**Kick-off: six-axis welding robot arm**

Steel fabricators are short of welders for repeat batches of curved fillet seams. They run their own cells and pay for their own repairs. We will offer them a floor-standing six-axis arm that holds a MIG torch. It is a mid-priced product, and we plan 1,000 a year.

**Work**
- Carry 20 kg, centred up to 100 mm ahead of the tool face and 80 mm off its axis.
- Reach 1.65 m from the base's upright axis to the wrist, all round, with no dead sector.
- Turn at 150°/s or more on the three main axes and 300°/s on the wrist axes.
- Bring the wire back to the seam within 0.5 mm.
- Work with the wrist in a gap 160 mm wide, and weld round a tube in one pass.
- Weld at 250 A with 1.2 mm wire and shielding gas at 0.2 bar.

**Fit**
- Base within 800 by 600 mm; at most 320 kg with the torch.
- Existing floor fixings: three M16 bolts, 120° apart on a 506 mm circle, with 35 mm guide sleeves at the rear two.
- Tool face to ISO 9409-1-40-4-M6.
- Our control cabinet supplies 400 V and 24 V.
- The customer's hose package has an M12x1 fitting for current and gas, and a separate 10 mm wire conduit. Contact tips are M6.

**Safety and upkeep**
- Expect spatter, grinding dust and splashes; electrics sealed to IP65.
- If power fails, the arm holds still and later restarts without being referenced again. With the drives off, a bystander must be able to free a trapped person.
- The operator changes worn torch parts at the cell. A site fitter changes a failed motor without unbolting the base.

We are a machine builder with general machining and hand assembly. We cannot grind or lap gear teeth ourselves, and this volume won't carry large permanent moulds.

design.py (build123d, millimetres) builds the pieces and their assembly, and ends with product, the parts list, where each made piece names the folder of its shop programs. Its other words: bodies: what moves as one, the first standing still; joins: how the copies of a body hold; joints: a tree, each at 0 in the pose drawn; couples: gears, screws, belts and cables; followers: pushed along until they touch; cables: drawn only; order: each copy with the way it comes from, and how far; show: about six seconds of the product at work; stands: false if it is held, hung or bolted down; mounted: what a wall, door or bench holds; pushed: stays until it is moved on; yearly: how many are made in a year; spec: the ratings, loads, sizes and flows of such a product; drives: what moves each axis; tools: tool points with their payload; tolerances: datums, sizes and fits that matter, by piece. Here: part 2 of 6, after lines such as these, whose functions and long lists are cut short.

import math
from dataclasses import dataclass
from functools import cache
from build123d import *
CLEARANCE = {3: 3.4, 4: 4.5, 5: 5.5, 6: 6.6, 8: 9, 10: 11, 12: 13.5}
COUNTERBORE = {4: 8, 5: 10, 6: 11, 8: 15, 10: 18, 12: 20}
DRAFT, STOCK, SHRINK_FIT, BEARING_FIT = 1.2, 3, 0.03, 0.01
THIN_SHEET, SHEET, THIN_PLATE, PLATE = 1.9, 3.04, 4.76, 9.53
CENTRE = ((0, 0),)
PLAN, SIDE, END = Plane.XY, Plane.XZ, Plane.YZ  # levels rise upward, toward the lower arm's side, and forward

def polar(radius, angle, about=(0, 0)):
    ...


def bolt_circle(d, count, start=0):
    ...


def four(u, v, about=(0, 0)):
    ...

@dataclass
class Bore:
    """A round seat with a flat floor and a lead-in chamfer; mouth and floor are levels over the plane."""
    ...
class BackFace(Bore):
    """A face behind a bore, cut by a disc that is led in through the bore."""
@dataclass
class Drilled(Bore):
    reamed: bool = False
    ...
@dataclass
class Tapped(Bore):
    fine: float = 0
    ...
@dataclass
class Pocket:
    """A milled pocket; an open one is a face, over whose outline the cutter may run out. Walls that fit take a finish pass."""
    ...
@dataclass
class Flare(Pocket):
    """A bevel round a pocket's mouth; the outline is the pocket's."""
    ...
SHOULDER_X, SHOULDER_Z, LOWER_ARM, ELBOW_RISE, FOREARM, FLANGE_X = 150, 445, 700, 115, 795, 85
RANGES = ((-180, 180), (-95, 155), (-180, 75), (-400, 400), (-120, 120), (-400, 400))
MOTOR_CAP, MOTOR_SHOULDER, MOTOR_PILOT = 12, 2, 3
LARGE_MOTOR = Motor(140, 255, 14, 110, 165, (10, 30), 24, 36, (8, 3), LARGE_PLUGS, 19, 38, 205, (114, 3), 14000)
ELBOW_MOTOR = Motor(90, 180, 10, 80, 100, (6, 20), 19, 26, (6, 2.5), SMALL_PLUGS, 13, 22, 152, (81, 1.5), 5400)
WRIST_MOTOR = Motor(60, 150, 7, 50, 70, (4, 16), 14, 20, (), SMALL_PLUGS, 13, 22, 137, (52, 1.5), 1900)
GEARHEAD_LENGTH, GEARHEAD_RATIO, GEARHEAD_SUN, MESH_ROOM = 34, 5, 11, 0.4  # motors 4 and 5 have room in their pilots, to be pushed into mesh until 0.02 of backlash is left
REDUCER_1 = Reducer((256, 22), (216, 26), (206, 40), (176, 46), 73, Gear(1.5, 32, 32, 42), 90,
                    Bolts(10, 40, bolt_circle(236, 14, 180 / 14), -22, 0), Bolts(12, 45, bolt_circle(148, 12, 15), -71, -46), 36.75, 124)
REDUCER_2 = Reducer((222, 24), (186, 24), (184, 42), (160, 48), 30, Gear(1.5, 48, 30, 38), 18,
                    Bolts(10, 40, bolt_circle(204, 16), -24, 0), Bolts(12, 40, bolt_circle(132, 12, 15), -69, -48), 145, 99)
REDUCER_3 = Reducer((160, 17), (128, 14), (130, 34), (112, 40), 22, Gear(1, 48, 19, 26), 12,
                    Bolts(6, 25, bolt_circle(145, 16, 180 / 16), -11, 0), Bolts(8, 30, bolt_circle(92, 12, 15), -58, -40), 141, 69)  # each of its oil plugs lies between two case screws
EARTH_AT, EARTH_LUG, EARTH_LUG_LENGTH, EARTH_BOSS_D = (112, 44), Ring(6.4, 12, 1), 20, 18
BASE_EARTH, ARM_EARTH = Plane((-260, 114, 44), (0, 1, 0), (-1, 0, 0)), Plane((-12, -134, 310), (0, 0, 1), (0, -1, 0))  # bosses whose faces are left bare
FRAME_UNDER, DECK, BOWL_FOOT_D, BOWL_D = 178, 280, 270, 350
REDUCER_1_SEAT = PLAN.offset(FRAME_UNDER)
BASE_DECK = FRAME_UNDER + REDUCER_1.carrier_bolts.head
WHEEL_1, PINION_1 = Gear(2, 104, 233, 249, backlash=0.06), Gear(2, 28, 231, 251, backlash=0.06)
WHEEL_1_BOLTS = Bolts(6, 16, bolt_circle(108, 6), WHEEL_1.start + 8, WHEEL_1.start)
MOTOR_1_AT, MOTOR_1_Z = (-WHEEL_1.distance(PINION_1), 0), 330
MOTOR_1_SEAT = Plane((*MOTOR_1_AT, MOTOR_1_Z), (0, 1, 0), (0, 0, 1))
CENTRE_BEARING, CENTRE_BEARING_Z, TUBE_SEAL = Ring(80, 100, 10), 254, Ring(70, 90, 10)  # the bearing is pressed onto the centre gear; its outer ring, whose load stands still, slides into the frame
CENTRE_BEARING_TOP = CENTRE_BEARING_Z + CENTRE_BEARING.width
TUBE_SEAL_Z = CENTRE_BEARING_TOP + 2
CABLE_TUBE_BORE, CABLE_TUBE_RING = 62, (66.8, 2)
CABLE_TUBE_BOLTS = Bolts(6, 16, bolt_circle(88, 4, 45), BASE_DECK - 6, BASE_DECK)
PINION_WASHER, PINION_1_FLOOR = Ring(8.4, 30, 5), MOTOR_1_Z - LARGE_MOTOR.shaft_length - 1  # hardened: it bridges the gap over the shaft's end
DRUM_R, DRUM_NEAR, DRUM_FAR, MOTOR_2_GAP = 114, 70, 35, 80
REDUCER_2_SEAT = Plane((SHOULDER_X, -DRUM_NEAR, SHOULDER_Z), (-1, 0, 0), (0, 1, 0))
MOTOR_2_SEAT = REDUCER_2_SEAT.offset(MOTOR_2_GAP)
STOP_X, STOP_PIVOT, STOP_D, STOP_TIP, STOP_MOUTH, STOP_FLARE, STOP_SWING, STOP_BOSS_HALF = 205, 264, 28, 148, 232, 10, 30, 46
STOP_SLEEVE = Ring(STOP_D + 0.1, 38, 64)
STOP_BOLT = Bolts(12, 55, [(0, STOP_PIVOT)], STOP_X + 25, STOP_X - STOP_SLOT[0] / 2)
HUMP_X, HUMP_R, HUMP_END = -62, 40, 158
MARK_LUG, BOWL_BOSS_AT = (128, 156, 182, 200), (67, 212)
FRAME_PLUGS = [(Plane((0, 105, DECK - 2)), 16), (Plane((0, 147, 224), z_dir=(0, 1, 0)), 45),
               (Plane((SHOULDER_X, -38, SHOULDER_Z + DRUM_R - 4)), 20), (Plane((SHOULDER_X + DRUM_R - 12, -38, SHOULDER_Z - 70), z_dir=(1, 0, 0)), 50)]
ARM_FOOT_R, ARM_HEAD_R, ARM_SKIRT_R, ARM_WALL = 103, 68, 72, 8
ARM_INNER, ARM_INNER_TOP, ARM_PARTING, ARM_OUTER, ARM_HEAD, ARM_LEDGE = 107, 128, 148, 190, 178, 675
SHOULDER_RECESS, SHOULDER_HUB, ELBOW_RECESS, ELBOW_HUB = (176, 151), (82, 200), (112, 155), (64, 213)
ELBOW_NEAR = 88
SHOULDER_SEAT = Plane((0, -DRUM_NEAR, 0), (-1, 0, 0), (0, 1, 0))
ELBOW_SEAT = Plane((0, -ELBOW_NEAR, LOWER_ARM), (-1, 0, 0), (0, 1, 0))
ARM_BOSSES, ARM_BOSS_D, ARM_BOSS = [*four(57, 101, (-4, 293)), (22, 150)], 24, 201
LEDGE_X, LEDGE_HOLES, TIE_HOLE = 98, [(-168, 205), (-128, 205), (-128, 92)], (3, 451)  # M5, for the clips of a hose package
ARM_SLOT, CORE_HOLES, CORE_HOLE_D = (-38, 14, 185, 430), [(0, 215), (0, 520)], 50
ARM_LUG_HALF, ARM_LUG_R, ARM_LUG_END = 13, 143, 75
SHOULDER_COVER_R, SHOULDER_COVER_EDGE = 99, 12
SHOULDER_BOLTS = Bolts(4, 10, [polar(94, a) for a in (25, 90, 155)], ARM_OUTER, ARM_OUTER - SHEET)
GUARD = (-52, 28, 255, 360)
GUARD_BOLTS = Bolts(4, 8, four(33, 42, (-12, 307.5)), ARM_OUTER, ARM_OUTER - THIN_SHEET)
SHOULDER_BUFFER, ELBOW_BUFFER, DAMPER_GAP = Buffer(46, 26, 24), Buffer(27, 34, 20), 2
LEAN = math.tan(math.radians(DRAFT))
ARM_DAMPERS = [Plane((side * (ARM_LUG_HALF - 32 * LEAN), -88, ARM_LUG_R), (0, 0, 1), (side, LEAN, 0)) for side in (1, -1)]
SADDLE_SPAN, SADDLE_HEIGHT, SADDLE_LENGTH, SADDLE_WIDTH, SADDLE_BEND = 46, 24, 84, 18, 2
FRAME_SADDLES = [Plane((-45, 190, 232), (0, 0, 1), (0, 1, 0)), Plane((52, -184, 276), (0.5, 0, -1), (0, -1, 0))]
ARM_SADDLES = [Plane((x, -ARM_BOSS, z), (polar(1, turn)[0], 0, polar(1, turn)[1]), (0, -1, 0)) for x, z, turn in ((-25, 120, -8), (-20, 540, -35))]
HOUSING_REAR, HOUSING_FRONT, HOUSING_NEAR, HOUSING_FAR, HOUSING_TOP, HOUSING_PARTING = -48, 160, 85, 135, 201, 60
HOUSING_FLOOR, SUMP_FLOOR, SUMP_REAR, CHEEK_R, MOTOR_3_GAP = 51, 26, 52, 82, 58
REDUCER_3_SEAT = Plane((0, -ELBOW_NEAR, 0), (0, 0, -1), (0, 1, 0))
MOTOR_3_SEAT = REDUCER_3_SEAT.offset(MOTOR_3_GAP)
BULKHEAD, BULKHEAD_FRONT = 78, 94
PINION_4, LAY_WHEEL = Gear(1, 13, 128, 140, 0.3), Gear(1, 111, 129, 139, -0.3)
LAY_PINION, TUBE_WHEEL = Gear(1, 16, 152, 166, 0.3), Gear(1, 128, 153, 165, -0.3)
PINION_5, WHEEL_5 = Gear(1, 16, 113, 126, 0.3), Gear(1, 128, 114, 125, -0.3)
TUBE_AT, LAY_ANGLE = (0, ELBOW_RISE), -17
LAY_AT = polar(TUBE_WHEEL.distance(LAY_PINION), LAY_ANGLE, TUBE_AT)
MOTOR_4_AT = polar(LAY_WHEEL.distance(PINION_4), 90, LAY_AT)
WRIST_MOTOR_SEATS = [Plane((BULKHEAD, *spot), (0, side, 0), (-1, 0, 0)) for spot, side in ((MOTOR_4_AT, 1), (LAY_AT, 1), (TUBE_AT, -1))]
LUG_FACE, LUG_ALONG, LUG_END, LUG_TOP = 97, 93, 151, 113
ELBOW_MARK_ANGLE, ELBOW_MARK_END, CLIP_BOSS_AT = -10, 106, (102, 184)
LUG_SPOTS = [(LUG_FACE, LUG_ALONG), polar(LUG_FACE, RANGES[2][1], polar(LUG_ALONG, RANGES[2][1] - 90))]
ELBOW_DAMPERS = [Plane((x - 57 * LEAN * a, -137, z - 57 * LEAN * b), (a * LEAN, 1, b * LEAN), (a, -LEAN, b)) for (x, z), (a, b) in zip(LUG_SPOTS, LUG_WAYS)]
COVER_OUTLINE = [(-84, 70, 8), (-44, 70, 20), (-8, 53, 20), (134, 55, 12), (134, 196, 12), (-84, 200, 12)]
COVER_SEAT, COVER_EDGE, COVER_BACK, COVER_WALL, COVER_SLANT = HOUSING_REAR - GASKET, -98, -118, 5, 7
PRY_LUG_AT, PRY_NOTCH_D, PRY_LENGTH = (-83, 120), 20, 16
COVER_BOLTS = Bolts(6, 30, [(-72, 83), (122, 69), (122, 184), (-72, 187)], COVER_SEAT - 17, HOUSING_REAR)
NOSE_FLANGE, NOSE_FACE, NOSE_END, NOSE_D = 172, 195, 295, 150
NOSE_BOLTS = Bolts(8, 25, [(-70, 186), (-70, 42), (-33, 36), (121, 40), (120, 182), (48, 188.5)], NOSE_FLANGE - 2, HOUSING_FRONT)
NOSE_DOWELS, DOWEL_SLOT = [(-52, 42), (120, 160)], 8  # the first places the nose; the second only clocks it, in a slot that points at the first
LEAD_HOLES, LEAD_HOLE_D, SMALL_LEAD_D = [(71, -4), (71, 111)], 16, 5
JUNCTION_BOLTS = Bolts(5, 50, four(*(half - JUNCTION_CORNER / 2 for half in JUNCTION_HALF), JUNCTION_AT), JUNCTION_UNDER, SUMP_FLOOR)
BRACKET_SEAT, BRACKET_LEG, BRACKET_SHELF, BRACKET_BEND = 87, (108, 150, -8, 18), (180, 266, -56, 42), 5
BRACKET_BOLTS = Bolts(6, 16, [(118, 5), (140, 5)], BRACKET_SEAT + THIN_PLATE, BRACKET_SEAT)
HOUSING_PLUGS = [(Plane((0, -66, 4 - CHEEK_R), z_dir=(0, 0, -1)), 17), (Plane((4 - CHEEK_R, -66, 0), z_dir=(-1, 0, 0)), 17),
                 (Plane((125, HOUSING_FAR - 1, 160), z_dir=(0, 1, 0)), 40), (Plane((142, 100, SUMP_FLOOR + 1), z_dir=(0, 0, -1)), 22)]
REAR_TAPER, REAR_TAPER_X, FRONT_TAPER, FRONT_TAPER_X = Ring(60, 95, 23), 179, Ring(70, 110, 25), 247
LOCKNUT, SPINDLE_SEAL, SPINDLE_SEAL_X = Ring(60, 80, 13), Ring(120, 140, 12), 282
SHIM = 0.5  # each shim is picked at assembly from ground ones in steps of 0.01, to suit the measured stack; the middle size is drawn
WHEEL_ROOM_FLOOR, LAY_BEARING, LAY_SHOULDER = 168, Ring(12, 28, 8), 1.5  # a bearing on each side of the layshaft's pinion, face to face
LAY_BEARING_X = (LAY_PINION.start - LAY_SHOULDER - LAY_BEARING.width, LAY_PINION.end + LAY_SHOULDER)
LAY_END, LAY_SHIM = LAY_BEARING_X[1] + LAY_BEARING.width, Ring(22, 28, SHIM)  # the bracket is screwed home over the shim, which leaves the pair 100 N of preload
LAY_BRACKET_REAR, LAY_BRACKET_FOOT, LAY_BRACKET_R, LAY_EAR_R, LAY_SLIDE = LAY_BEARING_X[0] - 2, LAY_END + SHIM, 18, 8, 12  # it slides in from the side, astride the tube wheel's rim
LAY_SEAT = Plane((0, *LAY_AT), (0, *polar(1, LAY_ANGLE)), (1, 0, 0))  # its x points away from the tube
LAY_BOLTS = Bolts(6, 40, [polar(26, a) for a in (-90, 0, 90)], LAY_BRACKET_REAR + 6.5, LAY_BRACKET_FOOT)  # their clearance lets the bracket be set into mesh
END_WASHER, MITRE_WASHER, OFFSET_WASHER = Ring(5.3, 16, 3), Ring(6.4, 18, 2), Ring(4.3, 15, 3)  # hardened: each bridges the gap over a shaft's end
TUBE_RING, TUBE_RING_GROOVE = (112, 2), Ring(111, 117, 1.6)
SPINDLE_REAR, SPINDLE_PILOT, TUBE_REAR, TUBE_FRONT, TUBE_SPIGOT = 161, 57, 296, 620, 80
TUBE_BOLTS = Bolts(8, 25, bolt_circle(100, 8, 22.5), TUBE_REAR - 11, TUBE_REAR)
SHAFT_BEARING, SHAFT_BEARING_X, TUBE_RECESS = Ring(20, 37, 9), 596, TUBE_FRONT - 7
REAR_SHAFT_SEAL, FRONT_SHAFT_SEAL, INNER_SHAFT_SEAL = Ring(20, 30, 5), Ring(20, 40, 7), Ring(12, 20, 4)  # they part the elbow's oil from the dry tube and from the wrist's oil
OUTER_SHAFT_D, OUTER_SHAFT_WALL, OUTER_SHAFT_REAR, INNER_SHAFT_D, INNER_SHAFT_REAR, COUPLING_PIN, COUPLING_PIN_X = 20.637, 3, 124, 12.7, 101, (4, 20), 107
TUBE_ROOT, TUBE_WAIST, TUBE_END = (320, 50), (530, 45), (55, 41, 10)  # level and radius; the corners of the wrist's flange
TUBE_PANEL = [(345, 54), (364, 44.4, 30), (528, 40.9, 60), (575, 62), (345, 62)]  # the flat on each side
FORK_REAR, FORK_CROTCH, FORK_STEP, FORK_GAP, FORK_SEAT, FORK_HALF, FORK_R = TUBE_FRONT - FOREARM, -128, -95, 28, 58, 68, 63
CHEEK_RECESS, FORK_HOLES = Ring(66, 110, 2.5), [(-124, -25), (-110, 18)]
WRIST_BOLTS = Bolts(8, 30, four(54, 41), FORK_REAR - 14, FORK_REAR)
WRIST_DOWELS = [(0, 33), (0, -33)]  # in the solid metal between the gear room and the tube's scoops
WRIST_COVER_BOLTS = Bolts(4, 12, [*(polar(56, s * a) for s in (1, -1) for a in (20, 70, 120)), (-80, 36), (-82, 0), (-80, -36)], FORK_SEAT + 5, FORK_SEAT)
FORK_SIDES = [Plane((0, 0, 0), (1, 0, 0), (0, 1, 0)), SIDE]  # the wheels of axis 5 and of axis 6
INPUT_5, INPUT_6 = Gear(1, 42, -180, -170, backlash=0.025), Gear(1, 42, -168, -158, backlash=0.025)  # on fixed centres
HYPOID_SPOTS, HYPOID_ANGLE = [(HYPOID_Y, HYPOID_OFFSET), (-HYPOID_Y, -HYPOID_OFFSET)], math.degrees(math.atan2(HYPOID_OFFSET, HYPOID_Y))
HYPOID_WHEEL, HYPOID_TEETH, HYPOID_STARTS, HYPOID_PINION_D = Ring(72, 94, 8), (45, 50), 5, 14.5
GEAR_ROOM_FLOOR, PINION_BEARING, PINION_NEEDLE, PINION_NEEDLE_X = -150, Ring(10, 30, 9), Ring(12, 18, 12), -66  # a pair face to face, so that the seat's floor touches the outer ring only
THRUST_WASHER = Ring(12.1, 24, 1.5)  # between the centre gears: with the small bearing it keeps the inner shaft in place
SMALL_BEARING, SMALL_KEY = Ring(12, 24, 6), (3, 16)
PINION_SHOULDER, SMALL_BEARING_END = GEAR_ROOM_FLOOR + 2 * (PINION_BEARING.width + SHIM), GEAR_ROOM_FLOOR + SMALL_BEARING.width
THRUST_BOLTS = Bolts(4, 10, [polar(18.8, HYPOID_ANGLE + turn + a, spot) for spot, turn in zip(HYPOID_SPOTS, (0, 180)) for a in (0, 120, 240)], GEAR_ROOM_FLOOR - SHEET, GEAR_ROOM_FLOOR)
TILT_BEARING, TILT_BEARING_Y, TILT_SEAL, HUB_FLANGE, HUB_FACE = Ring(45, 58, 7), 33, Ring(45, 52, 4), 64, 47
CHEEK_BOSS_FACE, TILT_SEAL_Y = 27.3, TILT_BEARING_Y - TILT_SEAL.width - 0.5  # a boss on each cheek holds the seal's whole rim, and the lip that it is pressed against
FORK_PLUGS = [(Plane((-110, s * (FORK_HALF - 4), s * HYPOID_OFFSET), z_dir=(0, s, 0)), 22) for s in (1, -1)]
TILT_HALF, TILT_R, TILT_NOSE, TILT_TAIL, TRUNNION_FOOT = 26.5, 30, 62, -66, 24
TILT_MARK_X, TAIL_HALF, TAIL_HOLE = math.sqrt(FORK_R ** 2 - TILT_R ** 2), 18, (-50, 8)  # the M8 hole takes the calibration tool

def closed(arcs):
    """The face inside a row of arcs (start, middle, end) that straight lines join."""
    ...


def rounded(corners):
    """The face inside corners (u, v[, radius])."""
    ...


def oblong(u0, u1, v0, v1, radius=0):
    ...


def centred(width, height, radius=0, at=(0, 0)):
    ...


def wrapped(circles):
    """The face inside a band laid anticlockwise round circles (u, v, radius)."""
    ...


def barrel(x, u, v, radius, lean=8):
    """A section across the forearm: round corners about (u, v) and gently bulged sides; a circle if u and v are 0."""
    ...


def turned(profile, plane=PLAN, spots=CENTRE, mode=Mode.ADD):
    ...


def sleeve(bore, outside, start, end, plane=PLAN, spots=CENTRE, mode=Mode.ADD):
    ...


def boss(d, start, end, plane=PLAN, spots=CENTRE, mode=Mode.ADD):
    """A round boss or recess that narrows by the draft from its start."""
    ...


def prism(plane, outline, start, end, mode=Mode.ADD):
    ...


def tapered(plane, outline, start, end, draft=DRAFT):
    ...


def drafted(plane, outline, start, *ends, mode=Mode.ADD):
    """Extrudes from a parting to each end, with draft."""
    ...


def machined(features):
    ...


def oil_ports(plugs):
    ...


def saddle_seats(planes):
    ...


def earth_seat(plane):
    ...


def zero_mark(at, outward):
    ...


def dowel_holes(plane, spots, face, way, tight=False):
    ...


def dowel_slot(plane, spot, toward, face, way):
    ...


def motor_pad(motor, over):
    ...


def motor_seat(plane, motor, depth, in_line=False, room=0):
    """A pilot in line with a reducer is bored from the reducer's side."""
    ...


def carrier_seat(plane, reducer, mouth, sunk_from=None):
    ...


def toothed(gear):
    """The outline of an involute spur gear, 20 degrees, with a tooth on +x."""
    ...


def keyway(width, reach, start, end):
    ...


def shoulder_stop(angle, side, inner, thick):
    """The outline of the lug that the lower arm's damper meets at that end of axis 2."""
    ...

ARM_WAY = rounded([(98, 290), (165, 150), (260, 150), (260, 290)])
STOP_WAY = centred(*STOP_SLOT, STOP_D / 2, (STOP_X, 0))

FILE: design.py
@cache
def frame_skin():
    x = MOTOR_1_AT[0]
    with BuildPart() as skin:
        turned([(0, 168), (BOWL_FOOT_D - 2, 168), (BOWL_FOOT_D + 2, 184), (BOWL_D, DECK - 10), (BOWL_D, DECK + 5), (0, DECK + 5)])
        prism(END, rounded([(0, 172), (180, 176), (180, DECK - 2), (0, DECK + 2), (-180, DECK - 2), (-180, 176)]), -180, 180, Mode.INTERSECT)
        drafted(SIDE, ARM_WAY, 190, ARM_INNER - 5, mode=Mode.SUBTRACT)  # the lower arm's way down
        drafted(SIDE, wrapped([(SHOULDER_X, SHOULDER_Z, DRUM_R + 1), (70, 270, 10), (118, 200, 10), (236, 300, 22)]), 0, DRUM_NEAR + STOCK, -DRUM_FAR)
        drafted(SIDE, rounded([(x - 75, MOTOR_1_Z + 4), (x - 75, 290, 16), (x, 260), (x + 75, 260), (x + 75, MOTOR_1_Z + 4)]), 0, 73, -73)
        turned([(0, 212), (72, 220), (84, 228), (104, 290), (0, 290)], spots=[MOTOR_1_AT])  # round the pinion
        drafted(SIDE, oblong(STOP_X - 62, STOP_X + 29, STOP_MOUTH - STOCK, 290, 5), 0, STOP_BOSS_HALF, -STOP_BOSS_HALF)
        drafted(SIDE, oblong(*MARK_LUG, 3), 0, 10, -10)
        boss(20, 120, 141, SIDE, [BOWL_BOSS_AT])
        drafted(SIDE, shoulder_stop(RANGES[1][1], 1, DRUM_R - 12, 56), 60, ARM_INNER - 6)
        drafted(SIDE, shoulder_stop(RANGES[1][0], -1, 84, 26), 0, ARM_INNER - 6, -6)
        for plane, root in zip(FRAME_SADDLES, (80, -FRAME_SADDLES[1].origin.Y)):
            drafted(plane, centred(SADDLE_LENGTH + 2 + 2 * root * LEAN, SADDLE_WIDTH + 2 + 2 * root * LEAN, 8), -root, 2)
        drafted(SIDE, rounded([(36, 319), (55, 280), (70, 280), (62, 340)]), 0, DRUM_NEAR - 3, -6)  # blends the saddle's rib into the pedestal
        with BuildSketch(Plane((HUMP_X, 0, DECK - 6))):  # hump beside the pinion
            add(rounded([(0, 0), (0, -HUMP_END), (HUMP_R - 3, -HUMP_END, HUMP_R - 6), (HUMP_R + 1, 0)]))
        revolve(axis=Axis((HUMP_X, 0, DECK - 6), (0, 1, 0)))
        boss(REDUCER_2.spigot[0] - 2 * STOCK, -STOCK - 1, 39, REDUCER_2_SEAT, mode=Mode.SUBTRACT)
        boss(72, 38, DRUM_NEAR, REDUCER_2_SEAT, mode=Mode.SUBTRACT)
        boss(72, DRUM_NEAR + 32, DRUM_NEAR, REDUCER_2_SEAT, mode=Mode.SUBTRACT)
        drafted(MOTOR_2_SEAT, centred(140, 140, 14), 30, STOCK, mode=Mode.SUBTRACT)
    return skin.part


@cache
def frame_core():
    chamber = REDUCER_1.spigot[0] - 2 * STOCK
    with BuildPart() as core:
        turned([(0, 127), (chamber, 130), (chamber, 208), (274, 212), (326, DECK - 12, 6), (124, DECK - 12, 4), (120, CENTRE_BEARING_Z), (64, CENTRE_BEARING_Z), (64, 320), (0, 321)])
        prism(SIDE, Pos(-12, 0) * ARM_WAY, 190, ARM_INNER - 15, Mode.SUBTRACT)
        boss(34, 160, 122, FRAME_PLUGS[1][0].offset(-147), mode=Mode.SUBTRACT)
        prism(SIDE, rounded([(78, 250), (125, 222, 8), (157, 254, 8), (157, 280, 8), (180, 296, 8), (244, 296, 8), (244, 330, 8), (72, 330, 8)]), -DRUM_FAR + 12, DRUM_NEAR - 26)
    return core.part


FRAME_CUTS = [
    Bore(PLAN, BOWL_FOOT_D + 20, FRAME_UNDER - 7, FRAME_UNDER),
    Bore(PLAN, REDUCER_1.spigot[0], FRAME_UNDER, 212, lead=1, through=True), REDUCER_1.case_bolts.tapped(REDUCER_1_SEAT),
    Bore(PLAN, CENTRE_BEARING.outside + BEARING_FIT, CENTRE_BEARING_Z, CENTRE_BEARING_TOP, lead=0.5), Bore(PLAN, TUBE_SEAL.outside, CENTRE_BEARING_TOP, TUBE_SEAL_Z + TUBE_SEAL.width, lead=0.5),
    Bore(PLAN, TUBE_SEAL.bore + 2, TUBE_SEAL_Z + TUBE_SEAL.width, DECK + 46, through=True),
    Pocket(PLAN, centred(80, 2 * STOP_BOSS_HALF + 24, 8.5, (STOP_X + 6, 0)), STOP_MOUTH - 8, STOP_MOUTH), Pocket(PLAN, STOP_WAY, STOP_MOUTH, STOP_PIVOT + 21), Flare(PLAN, STOP_WAY, STOP_MOUTH, STOP_MOUTH + STOP_FLARE, angle=STOP_SWING),
    Bore(END, COUNTERBORE[STOP_BOLT.size], STOP_BOLT.head + 8, STOP_BOLT.head, STOP_BOLT.spots), Drilled(END, STOP_BOLT.size + 0.6, STOP_BOLT.head, STOP_X + 10, STOP_BOLT.spots, through=True), STOP_BOLT.tapped(END),
    Pocket(MOTOR_1_SEAT, centred(150, 152), 5, 0, True), *motor_seat(MOTOR_1_SEAT, LARGE_MOTOR, 5), Bore(MOTOR_1_SEAT, PINION_1.tip + 6, -5, PINION_1.start - 3 - MOTOR_1_Z),
    *saddle_seats(FRAME_SADDLES),
    Bore(REDUCER_2_SEAT, 2 * DRUM_R + 6, -34, 0), Bore(REDUCER_2_SEAT, REDUCER_2.spigot[0], 0, 42, lead=1), REDUCER_2.case_bolts.tapped(REDUCER_2_SEAT),
    Pocket(MOTOR_2_SEAT, centred(146, 146, 14), 27, 0), *motor_seat(MOTOR_2_SEAT, LARGE_MOTOR, MOTOR_2_GAP - 42, True), *oil_ports(FRAME_PLUGS)]
FRAME_JIG = [zero_mark((MARK_LUG[1], 0, MARK_LUG[2] + 7), (1, 0, 0)), zero_mark((SHOULDER_X, 6 - DRUM_NEAR, SHOULDER_Z + DRUM_R), (0, 0, 1))]


def make_frame():
    with BuildPart() as frame:
        add(frame_skin())
        add(frame_core(), mode=Mode.SUBTRACT)
        machined([*FRAME_CUTS, *FRAME_JIG])
    return frame.part


# ================================================================ lower arm
@cache
def lower_arm_skin():
    top = [(0, LOWER_ARM)]
    with BuildPart() as skin:
        drafted(SIDE, wrapped([(0, 0, ARM_FOOT_R + 1), (0, LOWER_ARM, ARM_HEAD_R + 1)]), ARM_PARTING, ARM_OUTER, ARM_INNER)
        chamfer(skin.faces().sort_by(Axis.Y)[0].edges(), 2)
        prism(END, rounded([(-ARM_INNER, 110), (-90, 110), (-90, 780), (-ARM_INNER_TOP - 3, 780)]), -110, 110, Mode.SUBTRACT)
        prism(END, rounded([(-ARM_HEAD, ARM_LEDGE), (-ARM_HEAD, 780), (-200, 780), (-200, ARM_LEDGE - 1)]), -110, 110, Mode.SUBTRACT)
        prism(END, rounded([(-ARM_OUTER - 1, 5), (-200, 5), (-200, -110), (22 - ARM_OUTER, -110)]), -110, 110, Mode.SUBTRACT)
        for side in (1, -1):  # ledges on the flanks
            drafted(SIDE, rounded([(side * x, z) for x, z in ((88, 225), (98, 225), (99, 80), (88, 80))]), ARM_PARTING, ARM_OUTER - 10, ARM_INNER + 9)
        boss(2 * ARM_SKIRT_R + 2, ARM_PARTING + 0.5, ARM_INNER + 1, SIDE, top)
        for (recess, floor), (hub, end), spots in ((SHOULDER_RECESS, SHOULDER_HUB, CENTRE), (ELBOW_RECESS, ELBOW_HUB, top)):
            boss(recess + 2, ARM_OUTER + 1, floor, SIDE, spots, Mode.SUBTRACT)
            turned([(0, floor), (hub + 2, floor), (hub - 2, end, 2), (0, end)], SIDE, spots)
        boss(REDUCER_2.body[0] - 4, ARM_INNER - 1, ARM_INNER + 4, SIDE, mode=Mode.SUBTRACT)
        boss(REDUCER_3.body[0] - 4, ARM_INNER, ARM_INNER + 14, SIDE, top, Mode.SUBTRACT)
        drafted(SIDE, centred(24, 4, at=(0, 1 - ARM_FOOT_R - 0.2)), ARM_PARTING, ARM_PARTING + 17, ARM_PARTING - 17)  # the gate, ground flat
        boss(ARM_BOSS_D, ARM_OUTER - 1, ARM_BOSS + 2, SIDE, ARM_BOSSES)
        for plane in ARM_SADDLES:
            drafted(plane, centred(SADDLE_LENGTH + 2, SADDLE_WIDTH + 2, 5), ARM_OUTER - ARM_BOSS - 1, 2)
        drafted(SIDE, centred(2 * ARM_LUG_HALF, SHOULDER_BUFFER.length + SHOULDER_BUFFER.ear + 6, 3, (0, ARM_LUG_R + SHOULDER_BUFFER.ear / 2)), 120, ARM_LUG_END)
    return skin.part


@cache
def lower_arm_core():
    half = [ARM_FOOT_R - ARM_WALL - (ARM_FOOT_R - ARM_HEAD_R) * z / LOWER_ARM for z in (108, 620)]
    with BuildPart() as core:
        prism(SIDE, rounded([(-half[0], 108, 20), (half[0], 108, 20), (half[1], 620, 20), (-half[1], 620, 20)]), ARM_INNER, ARM_OUTER - ARM_WALL)
        prism(END, rounded([(-ARM_INNER - ARM_WALL, 100), (-90, 100), (-90, 780), (-ARM_INNER_TOP - 3 - ARM_WALL, 780)]), -110, 110, Mode.SUBTRACT)
        fillet([e for k in (0, -1) for e in core.faces().sort_by(Axis.Y)[k].edges()], 6)
        boss(EARTH_BOSS_D, -16, STOCK, ARM_EARTH, mode=Mode.SUBTRACT)
    return core.part


def lower_arm_prints():
    with BuildPart() as prints:
        drafted(SIDE, oblong(*ARM_SLOT, 18), ARM_OUTER - 20, ARM_OUTER + 30)
        for (hub, end), spot in ((SHOULDER_HUB, (0, 0)), (ELBOW_HUB, (0, LOWER_ARM))):
            turned([(0, 70), (hub - 19, 70), (hub - 16, ARM_INNER_TOP), (hub - 20, end - 10, 5), (0, end - 10)], SIDE, [spot])
        boss(CORE_HOLE_D - 4, ARM_PARTING - 5, ARM_INNER - 25, SIDE, CORE_HOLES)
    return prints.part


def shoulder_cover_outline(grow=0):
    radius, edge = SHOULDER_COVER_R + grow, SHOULDER_COVER_EDGE - grow
    end = math.sqrt(radius ** 2 - edge ** 2)
    return closed([(Vector(end, edge), Vector(0, radius), Vector(-end, edge))])


CORE_PLUG_SEATS = [round(ARM_INNER + 3 + (ARM_INNER_TOP + 3 - ARM_INNER) * (z - 110) / 670) for _, z in CORE_HOLES]
LOWER_ARM_CUTS = [
    *carrier_seat(SHOULDER_SEAT, REDUCER_2, DRUM_NEAR - ARM_INNER + 1, DRUM_NEAR - SHOULDER_RECESS[1] - 1),
    *carrier_seat(ELBOW_SEAT, REDUCER_3, ELBOW_NEAR - ARM_INNER, ELBOW_NEAR - ELBOW_RECESS[1] - 1),
    *(f for spot, seat in zip(CORE_HOLES, CORE_PLUG_SEATS) for f in (Bore(SIDE, CORE_HOLE_D + 10, seat - 6, seat, [spot]), Bore(SIDE, CORE_HOLE_D, seat, seat + 12, [spot], 0.5, True))),
    Bore(SIDE, ARM_BOSS_D + 2, ARM_BOSS + 3, ARM_BOSS, ARM_BOSSES), Tapped(SIDE, 8, ARM_BOSS, ARM_BOSS - 13, ARM_BOSSES),
    *saddle_seats(ARM_SADDLES), *earth_seat(ARM_EARTH),
    Pocket(SIDE, oblong(-115, 115, SHOULDER_COVER_EDGE - 1, SHOULDER_COVER_R + 3, 8.5) - Face(Wire.make_circle(SHOULDER_HUB[0] / 2 + 12)), ARM_OUTER + 1, ARM_OUTER - SHEET),
    SHOULDER_BOLTS.tapped(SIDE),
    Pocket(SIDE, oblong(GUARD[0] - 1, GUARD[1] + 1, GUARD[2] - 1, GUARD[3] + 1, 8.5), ARM_OUTER + 1, GUARD_BOLTS.face), GUARD_BOLTS.tapped(SIDE, ARM_OUTER - ARM_WALL),
    Tapped(SIDE, 5, ARM_OUTER, ARM_OUTER - ARM_WALL, [TIE_HOLE], through=True)]
LOWER_ARM_JIG = [*(SHOULDER_BUFFER.bolts.tapped(plane) for plane in ARM_DAMPERS), *(Tapped(END, 5, side * (LEDGE_X + 2), side * (LEDGE_X - 7), LEDGE_HOLES) for side in (1, -1)),
                 zero_mark((0, -ARM_LUG_END, DRUM_R + 10), (0, 1, 0)), zero_mark(SIDE.from_local_coords((*polar(ARM_SKIRT_R, ELBOW_MARK_ANGLE, (0, LOWER_ARM)), ARM_INNER + 6)), SIDE.from_local_coords(polar(1, ELBOW_MARK_ANGLE)))]


def make_lower_arm():
    with BuildPart() as arm:
        add(lower_arm_skin())
        add(lower_arm_core(), mode=Mode.SUBTRACT)
        add(lower_arm_prints(), mode=Mode.SUBTRACT)
        machined([*LOWER_ARM_CUTS, *LOWER_ARM_JIG])
    return arm.part


# ================================================================ elbow housing, its nose and its cover
def gear_room(grow=0):
    return wrapped([(*TUBE_AT, TUBE_WHEEL.tip / 2 + 3 + grow), (*LAY_AT, LAY_WHEEL.tip / 2 + 3 + grow), (*MOTOR_4_AT, WRIST_MOTOR.pilot / 2 + 1 + grow)])


MOTOR_ROOM = rounded([(-62, 78, 4), (-45, 78, 10), (-6, 58, 10), (114, 59, 4), (114.5, 76, 7), (127, 77, 4), (127, 176, 4), (114.5, 177, 7), (114, 191, 4), (-62, 194, 4), (-63, 178, 4), (-77, 177, 4), (-77, 93, 4), (-63, 92, 4)])


@cache
def elbow_housing_skin():
    rear, front, sump = HOUSING_REAR - 6, HOUSING_FRONT + 6, SUMP_FLOOR - 6
    along = Vector(polar(1, RANGES[2][1] - 90))
    toe, heel = Vector(LUG_SPOTS[1]) + along * (LUG_TOP - LUG_ALONG), Vector(LUG_SPOTS[1]) + along * ((LUG_FACE - LUG_SPOTS[1][0]) / along.X)
    with BuildPart() as skin:
        drafted(SIDE, rounded([(rear, HOUSING_FLOOR), (SUMP_REAR, HOUSING_FLOOR), (SUMP_REAR, sump), (front, sump), (front, HOUSING_TOP), (rear, HOUSING_TOP)]), HOUSING_PARTING, HOUSING_NEAR, -HOUSING_FAR)
        fillet([e for e in skin.edges().filter_by(Axis.X) if e.center().Z > HOUSING_TOP - 10 and abs(e.center().Y) > HOUSING_PARTING + 1], 10)
        drafted(SIDE, wrapped([(0, 0, CHEEK_R + 1), (112, -58, 14), (146, 0, 12), (130, 55, 10)]), HOUSING_PARTING, HOUSING_NEAR, ELBOW_NEAR - MOTOR_3_GAP + 4)
        drafted(MOTOR_3_SEAT, motor_pad(ELBOW_MOTOR, 3), -5, STOCK)
        drafted(SIDE, rounded([(-40, 14), (-40, 66), (-108, 66, 3), (-92, 42), (-92, 14, 4)]), HOUSING_PARTING, HOUSING_NEAR, 46)  # rib under the cover
        boss(2 * CHEEK_R, HOUSING_NEAR - 1, ELBOW_NEAR + STOCK, SIDE)
        drafted(SIDE, rounded([(heel.X, heel.Y, 3), (toe.X, toe.Y, 3), (toe.X, LUG_TOP - 8, 3), (LUG_FACE, LUG_TOP + 1, 3)]), 80, LUG_END)
        drafted(SIDE, oblong(*BRACKET_LEG, 4), HOUSING_NEAR - 1, BRACKET_SEAT + 2)
        drafted(SIDE, oblong(88, 104, -24, -10, 3), HOUSING_NEAR - 1, ELBOW_MARK_END)  # lug for the zero mark
        boss(12, HOUSING_NEAR - 1, HOUSING_NEAR + 3, SIDE, [CLIP_BOSS_AT])
        boss(REDUCER_3.spigot[0] - 2 * STOCK, -STOCK - 1, 27, REDUCER_3_SEAT, mode=Mode.SUBTRACT)
    return skin.part


@cache
def elbow_housing_cores():
    with BuildPart() as cores:
        prism(END, MOTOR_ROOM, HOUSING_REAR - 90, BULKHEAD - 2)
        prism(END, gear_room(), BULKHEAD_FRONT, HOUSING_FRONT + 60)
    return cores.part

ELBOW_HOUSING_CUTS = [
    Pocket(END, oblong(-88, 138, 15, 204), HOUSING_FRONT + 7, HOUSING_FRONT, True), NOSE_BOLTS.tapped(END), dowel_holes(END, NOSE_DOWELS, HOUSING_FRONT, -1, True),
    Pocket(END, rounded([(-100, 68, 9), (-45, 68), (-26, 59), (-26, 40, 9), (150, 40, 9), (150, 215, 9), (-100, 215, 9)]), HOUSING_REAR - 9, HOUSING_REAR), COVER_BOLTS.tapped(END),
    *(f for plane, room in zip(WRIST_MOTOR_SEATS, (MESH_ROOM, MESH_ROOM, 0))
      for f in (Pocket(plane, motor_pad(WRIST_MOTOR, 1), 3, 0), *motor_seat(plane, WRIST_MOTOR, 7, room=room), Bore(plane, 30, -7, BULKHEAD - BULKHEAD_FRONT, through=True))),
    Bore(REDUCER_3_SEAT, 2 * CHEEK_R + 2, -STOCK - 1, 0), Bore(REDUCER_3_SEAT, REDUCER_3.spigot[0], 0, 30, lead=1), REDUCER_3.case_bolts.tapped(REDUCER_3_SEAT),
    Pocket(MOTOR_3_SEAT, motor_pad(ELBOW_MOTOR, 6), STOCK + 1, 0), *motor_seat(MOTOR_3_SEAT, ELBOW_MOTOR, MOTOR_3_GAP - 30, True),
    Pocket(SIDE, oblong(*BRACKET_LEG), BRACKET_SEAT + 3, BRACKET_SEAT, True), BRACKET_BOLTS.tapped(SIDE),
    Pocket(PLAN, oblong(45, 176, -26.5, 146, 8.5), SUMP_FLOOR - 7, SUMP_FLOOR), JUNCTION_BOLTS.tapped(), Drilled(PLAN, LEAD_HOLE_D, SUMP_FLOOR, 80, LEAD_HOLES),
    *oil_ports(HOUSING_PLUGS), Tapped(SIDE, 5, HOUSING_NEAR + 3, HOUSING_NEAR - 7, [CLIP_BOSS_AT])]
ELBOW_HOUSING_JIG = [*(ELBOW_BUFFER.bolts.tapped(plane) for plane in ELBOW_DAMPERS), zero_mark(SIDE.from_local_coords((*polar(94, ELBOW_MARK_ANGLE), ELBOW_MARK_END)), SIDE.z_dir)]


def make_elbow_housing():
    with BuildPart() as housing:
        add(elbow_housing_skin())
        add(elbow_housing_cores(), mode=Mode.SUBTRACT)
        machined([*ELBOW_HOUSING_CUTS, *ELBOW_HOUSING_JIG])
    return housing.part


NOSE_OUTLINE = rounded([(-HOUSING_NEAR, SUMP_FLOOR, 12), (HOUSING_FAR, SUMP_FLOOR, 12), (HOUSING_FAR, HOUSING_TOP - 3, 10), (-HOUSING_NEAR, HOUSING_TOP, 10)])


def lay_bracket_outline(grow=0, slide=0):
    """With a slide, the room that the bracket sweeps on its way into mesh."""
    first, middle, last = ((u, v, LAY_EAR_R + grow) for u, v in LAY_BOLTS.spots)
    ears = [(u + slide, v, r) for u, v, r in (first, middle, last)]
    return wrapped([(0, 0, LAY_BRACKET_R + grow), *([first, *ears, last] if slide else ears)])


@cache
def nose_casting():
    rear = HOUSING_FRONT - STOCK
    with BuildPart() as nose:
        drafted(END, NOSE_OUTLINE, rear, NOSE_FLANGE)
        drafted(END, rounded([(-82, 72, 20), (-38, 48, 20), (20, 48, 8), (36, 30, 8), (106, 30, 4), (106, 54, 8), (133, 54, 4), (133, 196, 10), (62, 197, 3), (62, 176, 6), (34, 176, 6), (34, 198, 3), (-34, 199, 3), (-44, 166, 8), (-82, 166, 4)]), NOSE_FLANGE - 1, NOSE_FACE)
        turned([(0, NOSE_FLANGE - 1), (NOSE_D + 4, NOSE_FLANGE - 1), (NOSE_D - 1, NOSE_END + STOCK), (0, NOSE_END + STOCK)], END, [TUBE_AT])
        prism(PLAN, rounded([(NOSE_FLANGE + 1, HOUSING_FAR), (NOSE_FACE + 1, 98), (NOSE_FACE + 1, HOUSING_FAR)]), 0, HOUSING_TOP, Mode.SUBTRACT)
    return nose.part


@cache
def nose_core():
    with BuildPart() as core:
        turned([(0, 120), (124, 120), (128, 157), (128, 165), (89, 165), (89, 199), (80, 199), (80, 210), (128, 210, 6), (128, 239, 6), (80, 239), (80, 250), (104, 250), (104, 275), (118, 275), (118, 298), (114, 330), (0, 330)], END, [TUBE_AT])
    return core.part


NOSE_CUTS = [
    Pocket(END, oblong(-88, 138, 22, 204), HOUSING_FRONT - 4, HOUSING_FRONT, True), dowel_holes(END, NOSE_DOWELS[:1], HOUSING_FRONT, 1), dowel_slot(END, NOSE_DOWELS[1], NOSE_DOWELS[0], HOUSING_FRONT, 1),
    Bore(END, TUBE_WHEEL.tip + 4.6, HOUSING_FRONT, WHEEL_ROOM_FLOOR, [TUBE_AT]), Pocket(LAY_SEAT, lay_bracket_outline(0.5, LAY_SLIDE), HOUSING_FRONT, LAY_BRACKET_FOOT), LAY_BOLTS.tapped(LAY_SEAT),
    Bore(END, REAR_TAPER.outside - SHRINK_FIT, WHEEL_ROOM_FLOOR, REAR_TAPER_X + REAR_TAPER.width, [TUBE_AT], 1),
    Bore(END, 86, REAR_TAPER_X + REAR_TAPER.width, 211, [TUBE_AT], through=True), Bore(END, 98, FRONT_TAPER_X, 238, [TUBE_AT], through=True),
    Bore(END, NOSE_D + 10, NOSE_END + 4, NOSE_END, [TUBE_AT]), Bore(END, SPINDLE_SEAL.outside, NOSE_END, SPINDLE_SEAL_X, [TUBE_AT], 0.8),
    Bore(END, SPINDLE_SEAL.bore + 4, SPINDLE_SEAL_X, FRONT_TAPER_X + FRONT_TAPER.width, [TUBE_AT]), Bore(END, FRONT_TAPER.outside - SHRINK_FIT, FRONT_TAPER_X + FRONT_TAPER.width, FRONT_TAPER_X, [TUBE_AT], 1),
    *NOSE_BOLTS.clear(END, NOSE_FACE + 1)]
NOSE_JIG = [zero_mark((NOSE_END - 4, 0, ELBOW_RISE + NOSE_D / 2 - 0.3), (0, 0, 1))]


def make_nose():
    with BuildPart() as nose:
        add(nose_casting())
        add(nose_core(), mode=Mode.SUBTRACT)
        machined([*NOSE_CUTS, *NOSE_JIG])
    return nose.part


def cover_shell(wall, start):
    """The motor cover's outside, or with a wall its inside: drafted sides, a broad bevel and a slanted back."""
    middle, half = (25, 128), (109, 72)

    def section(x, inset, slant, softer):
        outline = rounded([((u - middle[0]) * (1 - (inset + wall) / half[0]), (v - middle[1]) * (1 - (inset + wall) / half[1]), r + softer - wall) for u, v, r in COVER_OUTLINE])
        return (Pos(x, *middle) * Rot(0, slant, 0) * END.location * outline).outer_wire()

    return Solid.make_loft([section(start, 0, 0, 0), section(COVER_EDGE + 0.4 * wall, 2, COVER_SLANT, 4), section(COVER_BACK + wall, 26 - 0.7 * wall, COVER_SLANT, 8)], True)


@cache
def motor_cover_skin():
    with BuildPart() as skin:
        add(cover_shell(0, COVER_SEAT + STOCK))
        drafted(END, centred(8, 10, 3, PRY_LUG_AT), COVER_SEAT + STOCK, COVER_SEAT - PRY_LENGTH)
    return skin.part


@cache
def motor_cover_core():
    with BuildPart() as core:
        add(cover_shell(COVER_WALL, COVER_SEAT + STOCK + 1))
        for (u, v), (a, b) in zip(COVER_BOLTS.spots, ((-1, -1), (1, -1), (1, 1), (-1, 1))):
            drafted(END, centred(40, 40, 10, (u + 10 * a, v + 10 * b)), COVER_BACK - 10, COVER_SEAT + 6, mode=Mode.SUBTRACT)
        drafted(END, rounded(COVER_OUTLINE), COVER_SEAT + STOCK, COVER_SEAT + 30)
    return core.part


MOTOR_COVER_CUTS = [Pocket(END, oblong(-88, 138, 50, 204), COVER_SEAT + 4, COVER_SEAT, True), *COVER_BOLTS.clear(END, COVER_BACK - 5),
                    *(Pocket(END, Pos(u, v) * Face(Wire.make_circle(PRY_NOTCH_D / 2)), COVER_SEAT, COVER_SEAT - PRY_LENGTH) for u, v, _ in COVER_OUTLINE[-2:])]


def make_motor_cover():
    with BuildPart() as cover:
        add(motor_cover_skin())
        add(motor_cover_core(), mode=Mode.SUBTRACT)
        machined(MOTOR_COVER_CUTS)
    return cover.part


# ================================================================ tube and fork
def tube_section(x):
    """Round and gently tapering to the waist, then flaring into the wrist's flange."""
    flare = min(1, max(0, (x - TUBE_WAIST[0]) / (TUBE_FRONT - 10 - TUBE_WAIST[0])))
    flare = flare ** 2 * (3 - 2 * flare)
    radius = TUBE_ROOT[1] + (TUBE_WAIST[1] - TUBE_ROOT[1]) * (x - TUBE_ROOT[0]) / (TUBE_WAIST[0] - TUBE_ROOT[0])
    return barrel(x, flare * TUBE_END[0], flare * TUBE_END[1], radius + flare * (TUBE_END[2] - radius))


TUBE_SCOOP = rounded([(558, -14, 8), (611, -34, 6), (611, 34, 6), (558, 14, 8)])


@cache
def tube_skin():
    with BuildPart() as skin:
        add(Solid.make_loft([tube_section(TUBE_ROOT[0] + k * (TUBE_FRONT + STOCK - TUBE_ROOT[0]) / 22) for k in range(23)]))
        with BuildSketch():  # the root's flange, blended into the tube
            add(rounded([(TUBE_REAR - 5, 0), (TUBE_REAR - 5, NOSE_D / 2), (308, NOSE_D / 2, 12), (333, TUBE_ROOT[1], 16), (345, TUBE_ROOT[1] - 2), (345, 0)]))
        revolve(axis=Axis.X)
        prism(SIDE, rounded([(TUBE_FRONT + 2.9, 0), (TUBE_FRONT + 1.5, -60), (640, -60), (640, 60), (TUBE_FRONT + 1.5, 60)]), -80, 80, Mode.SUBTRACT)
        prism(SIDE, rounded([(TUBE_REAR - 4, 0), (TUBE_REAR - 2, 80), (280, 80), (280, -80), (TUBE_REAR - 2, -80)]), -80, 80, Mode.SUBTRACT)
        add([tapered(PLAN, TUBE_SCOOP, side * 58, side * 39, 5) for side in (1, -1)], mode=Mode.SUBTRACT)
        add([Rot(turn, 0, 0) * (tapered(PLAN, rounded(TUBE_PANEL), 30, 0) + tapered(PLAN, rounded(TUBE_PANEL), -30, 0)) for turn in (0, 180)], mode=Mode.SUBTRACT)
    return skin.part


@cache
def tube_core():
    with BuildPart() as core:
        turned([(0, 238), (72, 240), (72, 330), (78, 350), (71, 535), (62, 555), (60, 582), (30, 588), (30, 670), (0, 671)], END)
    return core.part


WRIST_FACE, INPUT_ROOM = END.offset(FOREARM), wrapped([(*spot, INPUT_5.tip / 2 + 1.5) for spot in HYPOID_SPOTS])
TUBE_CUTS = [
    Bore(END, NOSE_D + 10, TUBE_REAR - 6, TUBE_REAR), Bore(END, TUBE_SPIGOT, TUBE_REAR, TUBE_REAR + 6, lead=0.5), TUBE_BOLTS.tapped(END),
    Pocket(END, Face(Wire.make_circle(TUBE_RING_GROOVE.outside / 2), [Wire.make_circle(TUBE_RING_GROOVE.bore / 2)]), TUBE_REAR, TUBE_REAR + TUBE_RING_GROOVE.width),
    Pocket(END, centred(140, 114), TUBE_FRONT + 4, TUBE_FRONT, True), Pocket(END, INPUT_ROOM, TUBE_FRONT, TUBE_RECESS),
    Bore(END, FRONT_SHAFT_SEAL.outside, TUBE_RECESS, TUBE_RECESS - FRONT_SHAFT_SEAL.width, lead=0.5), Bore(END, SHAFT_BEARING.outside - BEARING_FIT, TUBE_RECESS - FRONT_SHAFT_SEAL.width, SHAFT_BEARING_X, lead=0.5),
    Bore(END, OFFSET_WASHER.outside + 3, TUBE_RECESS, TUBE_RECESS - 8, HYPOID_SPOTS), dowel_holes(END, WRIST_DOWELS, TUBE_FRONT, -1),
    Drilled(WRIST_FACE, CLEARANCE[WRIST_BOLTS.size], WRIST_BOLTS.face, WRIST_BOLTS.head, WRIST_BOLTS.spots, through=True),
    *(Pocket(PLAN, oblong(550, FOREARM + WRIST_BOLTS.head, *sorted((a * 41, a * 80)), 6.5), b * 56, b * 31) for a, b in four(1, 1))]
TUBE_JIG = [zero_mark((TUBE_REAR + 4, 0, NOSE_D / 2), (0, 0, 1))]


def make_arm_tube():
    with BuildPart() as tube:
        add(tube_skin())
        add(tube_core(), mode=Mode.SUBTRACT)
        machined([*TUBE_CUTS, *TUBE_JIG])
    return tube.part


@cache
def fork_casting():
    wide = FORK_SEAT + STOCK
    with BuildPart() as fork:
        prism(SIDE, wrapped([(0, 0, FORK_R), (-100, 41, 10), (-100, -41, 10)]), -FORK_HALF, FORK_HALF)
        prism(END, rounded([(wide + 1, 0), (wide - 0.5, 70), (0.5 - wide, 70), (-wide - 1, 0), (0.5 - wide, -70), (wide - 0.5, -70)]), -120, 70, Mode.INTERSECT)
        extrude(Face(barrel(FORK_REAR - 5, *TUBE_END)), FORK_STEP - FORK_REAR + 9, dir=(1, 0, 0))
        for side in (1, -1):
            drafted(PLAN, oblong(FORK_CROTCH - 70 * LEAN, 90, -FORK_GAP - 70 * LEAN, FORK_GAP + 70 * LEAN, 9), side * 70, 0, mode=Mode.SUBTRACT)
        prism(SIDE, rounded([(FORK_REAR - 4, 0), (FORK_REAR - 2.5, 60), (-190, 60), (-190, -60), (FORK_REAR - 2.5, -60)]), -80, 80, Mode.SUBTRACT)
        for plane in FORK_SIDES:
            sleeve(0, CHEEK_RECESS.bore, CHEEK_BOSS_FACE - 2, TILT_BEARING_Y, plane)
    return fork.part


@cache
def fork_core():
    """Both gear rooms, and between them the recesses in the cheeks' inner faces, which end short of the pinions."""
    recess = Face(Wire.make_circle(CHEEK_RECESS.outside / 2)) & rounded([(-22, 0), (-16, -60), (60, -60), (60, 60), (-16, 60)])
    with BuildPart() as core:
        prism(SIDE, (recess - disc(CHEEK_RECESS.bore)).face(), -FORK_GAP - CHEEK_RECESS.width, FORK_GAP + CHEEK_RECESS.width)
        for plane in FORK_SIDES:
            turned([(0, 0), (CHEEK_RECESS.bore, 0), (CHEEK_RECESS.bore, CHEEK_BOSS_FACE - 2), (42, CHEEK_BOSS_FACE - 2), (42, 44), (88, 44, 3), (90, 90), (0, 91.5)], plane)
    return core.part


FORK_CUTS = [
    Pocket(END, centred(140, 114), FORK_REAR - 5, FORK_REAR, True), Pocket(END, INPUT_ROOM, FORK_REAR, GEAR_ROOM_FLOOR),
    Bore(END, PINION_BEARING.outside - BEARING_FIT, GEAR_ROOM_FLOOR, PINION_SHOULDER - SHIM, HYPOID_SPOTS, 0.3),
    Drilled(END, PINION_NEEDLE.outside - SHRINK_FIT, PINION_SHOULDER - SHIM, -31, HYPOID_SPOTS, reamed=True),  # R7, a drawn cup's seat in light metal
    Bore(END, SMALL_BEARING.outside - BEARING_FIT, GEAR_ROOM_FLOOR, SMALL_BEARING_END, lead=0.3), Bore(END, 19, SMALL_BEARING_END, SMALL_BEARING_END + 1),
    THRUST_BOLTS.tapped(END), WRIST_BOLTS.tapped(END), dowel_holes(END, WRIST_DOWELS, FORK_REAR, 1, True),
    *(f for plane in FORK_SIDES for f in (
        Pocket(plane, oblong(FORK_STEP, 92, -90, 90, 26), FORK_HALF + 1, FORK_SEAT), Bore(plane, HYPOID_WHEEL.outside + 3, FORK_SEAT, TILT_BEARING_Y + TILT_BEARING.width, lead=0.5),
        Bore(plane, TILT_BEARING.outside - BEARING_FIT, TILT_BEARING_Y + TILT_BEARING.width, TILT_BEARING_Y, lead=0.3), Bore(plane, TILT_SEAL.outside, TILT_BEARING_Y, TILT_SEAL_Y, lead=0.5),
        Bore(plane, TILT_SEAL.bore + 2, TILT_SEAL_Y, CHEEK_BOSS_FACE - 2, through=True), BackFace(plane, CHEEK_RECESS.bore + 2, CHEEK_BOSS_FACE, CHEEK_BOSS_FACE - 4),
        WRIST_COVER_BOLTS.tapped(plane), Tapped(plane, 4, FORK_HALF, FORK_HALF - 9, FORK_HOLES))),
    *oil_ports(FORK_PLUGS)]
FORK_JIG = [zero_mark((TILT_MARK_X, FORK_GAP + 5, TILT_R), (TILT_MARK_X, 0, TILT_R))]


def make_fork():
    with BuildPart() as fork:
        add(fork_casting())
        add(fork_core(), mode=Mode.SUBTRACT)
        machined([*FORK_CUTS, *FORK_JIG])
    return fork.part


# ================================================================ turned pieces of axis 1 (profiles: diameter, level, chamfer)
CABLE_TUBE = [(CABLE_TUBE_BORE, BASE_DECK - 6, 2.5), (101, BASE_DECK - 6, 0.5), (101, BASE_DECK, 0.5), (TUBE_SEAL.bore, BASE_DECK), (TUBE_SEAL.bore, DECK, 1.5), (CABLE_TUBE_BORE, DECK, 1.5)]
CABLE_TUBE_GROOVE = (CABLE_TUBE_RING[0], TUBE_SEAL.bore, BASE_DECK + 10, BASE_DECK + 12.65)
WHEEL_1_BLANK = [(REDUCER_1.sun, WHEEL_1.start, 0.8), (WHEEL_1.tip, WHEEL_1.start), (WHEEL_1.tip, WHEEL_1.end), (184, WHEEL_1.end), (176, WHEEL_1_BOLTS.head), (REDUCER_1.sun, WHEEL_1_BOLTS.head, 0.5)]
PINION_1_BLANK = [(34, PINION_1.start, 1), (PINION_1.tip, PINION_1.start), (PINION_1.tip, PINION_1.end), (48, PINION_1.end), (44, PINION_1.end + 4), (44, MOTOR_1_Z - MOTOR_SHOULDER, 1),
                  (LARGE_MOTOR.shaft, MOTOR_1_Z - MOTOR_SHOULDER, 0.6), (LARGE_MOTOR.shaft, PINION_1_FLOOR), (34, PINION_1_FLOOR)]
PINION_1_KEYWAY = (LARGE_MOTOR.key[0], LARGE_MOTOR.shaft / 2 + LARGE_MOTOR.key[1] + 0.3, PINION_1_FLOOR, MOTOR_1_Z - MOTOR_SHOULDER)
STOP_PIN = [(0, STOP_TIP - STOP_PIVOT), (STOP_D, STOP_TIP - STOP_PIVOT, 1.5), (STOP_D, 15, 4), (4, 15), (4, 11), (0, 10.3)]  # with a centre hole for the lathe
STOP_PIN_CUTS = [Drilled(END, STOP_BOLT.size + 0.4, STOP_D / 2, -STOP_D / 2, through=True)]


def turned_piece(profile, cuts=(), gear=None, key=None, groove=None, pinion=None):
    with BuildPart() as piece:
        turned([(min(d, gear.rim), *rest) for d, *rest in profile] if gear else profile)
        if groove:
            sleeve(groove[0], groove[1] + 2, *groove[2:], mode=Mode.SUBTRACT)
        machined(cuts)
        if key:
            keyway(*key)
        if gear:
            prism(PLAN, pierced(toothed(gear), disc(gear.rim)), gear.start, gear.end)
        if pinion:
            prism(PLAN, pierced(disc(pinion.tip + 2), toothed(pinion)), pinion.start - RUN_OUT - 0.1, pinion.end, Mode.SUBTRACT)
    return piece.part


def make_cable_tube():
    return turned_piece(CABLE_TUBE, CABLE_TUBE_BOLTS.clear(), groove=CABLE_TUBE_GROOVE)


def make_wheel_1():
    return turned_piece(WHEEL_1_BLANK, WHEEL_1_BOLTS.clear(), WHEEL_1)


def make_pinion_1():
    return turned_piece(PINION_1_BLANK, gear=PINION_1, key=PINION_1_KEYWAY)


def make_stop_pin():
    return turned_piece(STOP_PIN, STOP_PIN_CUTS)


def make_stop_sleeve():
    """The buffer of axis 1, 90 Shore A."""
    return turned_piece([(STOP_SLEEVE.bore, 0), (STOP_SLEEVE.outside, 0), (STOP_SLEEVE.outside - 1.2, STOP_SLEEVE.width, 1), (STOP_SLEEVE.bore, STOP_SLEEVE.width)])


# ================================================================ gears and shafts of the upper arm
SPINDLE_SHOULDER, HUB_REAR, HUB_D = FRONT_TAPER_X + FRONT_TAPER.width, BULKHEAD + MOTOR_SHOULDER, 22
MOTOR_FIT, SHAFT_END, JOURNAL = WRIST_MOTOR.shaft - SHRINK_FIT, BULKHEAD + WRIST_MOTOR.shaft_length, SHAFT_BEARING.bore + BEARING_FIT
SHAFT_BEARING_SEAT, HUB_JOURNAL = SHAFT_BEARING.outside - BEARING_FIT, TILT_BEARING.bore + BEARING_FIT
SPINDLE = [(SHAFT_BEARING_SEAT, SPINDLE_REAR, 0.5), (SPINDLE_PILOT - 0.03, SPINDLE_REAR, 0.5), (SPINDLE_PILOT - 0.03, 166), (REAR_TAPER.bore, 167.5), (REAR_TAPER.bore, 238), (FRONT_TAPER.bore + SHRINK_FIT, 246),
           (FRONT_TAPER.bore + SHRINK_FIT, SPINDLE_SHOULDER), (82, SPINDLE_SHOULDER), (82, SPINDLE_SHOULDER + 4), (SPINDLE_SEAL.bore, SPINDLE_SHOULDER + 4, 1.5), (SPINDLE_SEAL.bore, TUBE_REAR, 0.5),
           (TUBE_SPIGOT - 0.04, TUBE_REAR), (TUBE_SPIGOT - 0.04, TUBE_REAR + 5, 0.8), (32, TUBE_REAR + 5, 1), (32, SPINDLE_REAR + SHAFT_BEARING.width), (SHAFT_BEARING_SEAT, SPINDLE_REAR + SHAFT_BEARING.width)]
SPINDLE_RELIEF, SPINDLE_THREAD = (57, REAR_TAPER.bore, 178, 182.15), (LOCKNUT.bore, 2, 166, 178)
TUBE_WHEEL_BLANK = [(REAR_SHAFT_SEAL.outside, TUBE_WHEEL.start, 0.5), (TUBE_WHEEL.tip, TUBE_WHEEL.start), (TUBE_WHEEL.tip, TUBE_WHEEL.end), (SPINDLE_PILOT, TUBE_WHEEL.end, 0.5), (SPINDLE_PILOT, SPINDLE_REAR),
                    (28, SPINDLE_REAR), (28, TUBE_WHEEL.start + REAR_SHAFT_SEAL.width), (REAR_SHAFT_SEAL.outside, TUBE_WHEEL.start + REAR_SHAFT_SEAL.width)]
LAY_NECK, RUN_OUT = 13.8, 2.4  # a motor pinion's teeth run on down the slope to its neck
LAY_JOURNAL, LAY_SHOULDERS = LAY_BEARING.bore + BEARING_FIT, (LAY_PINION.start - LAY_SHOULDER, LAY_PINION.end + LAY_SHOULDER)
LAYSHAFT = [(0, LAY_WHEEL.start), (LAY_JOURNAL, LAY_WHEEL.start, 0.5), (LAY_JOURNAL, LAY_SHOULDERS[0]), (LAY_NECK, LAY_SHOULDERS[0]), (LAY_NECK, LAY_PINION.start), (LAY_PINION.tip, LAY_PINION.start),
            (LAY_PINION.tip, LAY_PINION.end), (LAY_NECK, LAY_PINION.end), (LAY_NECK, LAY_SHOULDERS[1]), (LAY_JOURNAL, LAY_SHOULDERS[1]), (LAY_JOURNAL, LAY_END, 0.5), (0, LAY_END)]
LAY_WHEEL_BORE = LAY_JOURNAL - SHRINK_FIT
LAY_WHEEL_BLANK = [(LAY_WHEEL_BORE, LAY_WHEEL.start, 0.3), (LAY_WHEEL.tip, LAY_WHEEL.start), (LAY_WHEEL.tip, LAY_WHEEL.end), (18, LAY_WHEEL.end), (16, LAY_BEARING_X[0]), (LAY_WHEEL_BORE, LAY_BEARING_X[0], 0.3)]
LAY_WHEEL_CUTS = [Drilled(PLAN, 13, LAY_WHEEL.start, LAY_WHEEL.end, bolt_circle(2 * LAY_BOLTS.spots[1][0], 4), through=True)]  # the bracket's screws and their driver pass through
LAY_BRACKET_CUTS = [Bore(PLAN, LAY_BEARING.outside + BEARING_FIT, LAY_BRACKET_FOOT, LAY_BEARING_X[0], lead=0.5), Bore(PLAN, 24, LAY_BEARING_X[0], LAY_BRACKET_REAR, through=True), *LAY_BOLTS.clear(PLAN, LAY_BRACKET_REAR),
                    Pocket(END, oblong(-44, 44, TUBE_WHEEL.start - 1.5, TUBE_WHEEL.end + 1.5), -LAY_BRACKET_R, -6)]  # the tube wheel's way
MOTOR_HUB = [(0, SHAFT_END + 1.5), (MOTOR_FIT, SHAFT_END + 1.5), (MOTOR_FIT, HUB_REAR, 0.5), (HUB_D, HUB_REAR, 0.5)]
PINION_4_BLANK = [*MOTOR_HUB, (HUB_D, SHAFT_END + 3), (10.8, SHAFT_END + 12), (10.8, PINION_4.start - RUN_OUT), (PINION_4.tip, PINION_4.start), (PINION_4.tip, PINION_4.end), (0, PINION_4.end)]
PINION_5_BLANK = [*MOTOR_HUB, (HUB_D, SHAFT_END - 0.5), (LAY_NECK, SHAFT_END + 7), (LAY_NECK, PINION_5.start - RUN_OUT), (PINION_5.tip, PINION_5.start), (PINION_5.tip, PINION_5.end), (0, PINION_5.end)]
WHEEL_5_END, INNER_SHAFT_END, OUTER_SHAFT_END = OUTER_SHAFT_REAR + 22, FOREARM + SMALL_BEARING_END, FOREARM + INPUT_5.end
WASHER_SEAT = FOREARM + INPUT_6.start - THRUST_WASHER.width
WHEEL_5_BLANK = [(JOURNAL - SHRINK_FIT, WHEEL_5.start, 0.5), (WHEEL_5.tip, WHEEL_5.start), (WHEEL_5.tip, WHEEL_5.end), (29, WHEEL_5.end), (29, WHEEL_5_END, 0.5), (JOURNAL - SHRINK_FIT, WHEEL_5_END, 0.3)]
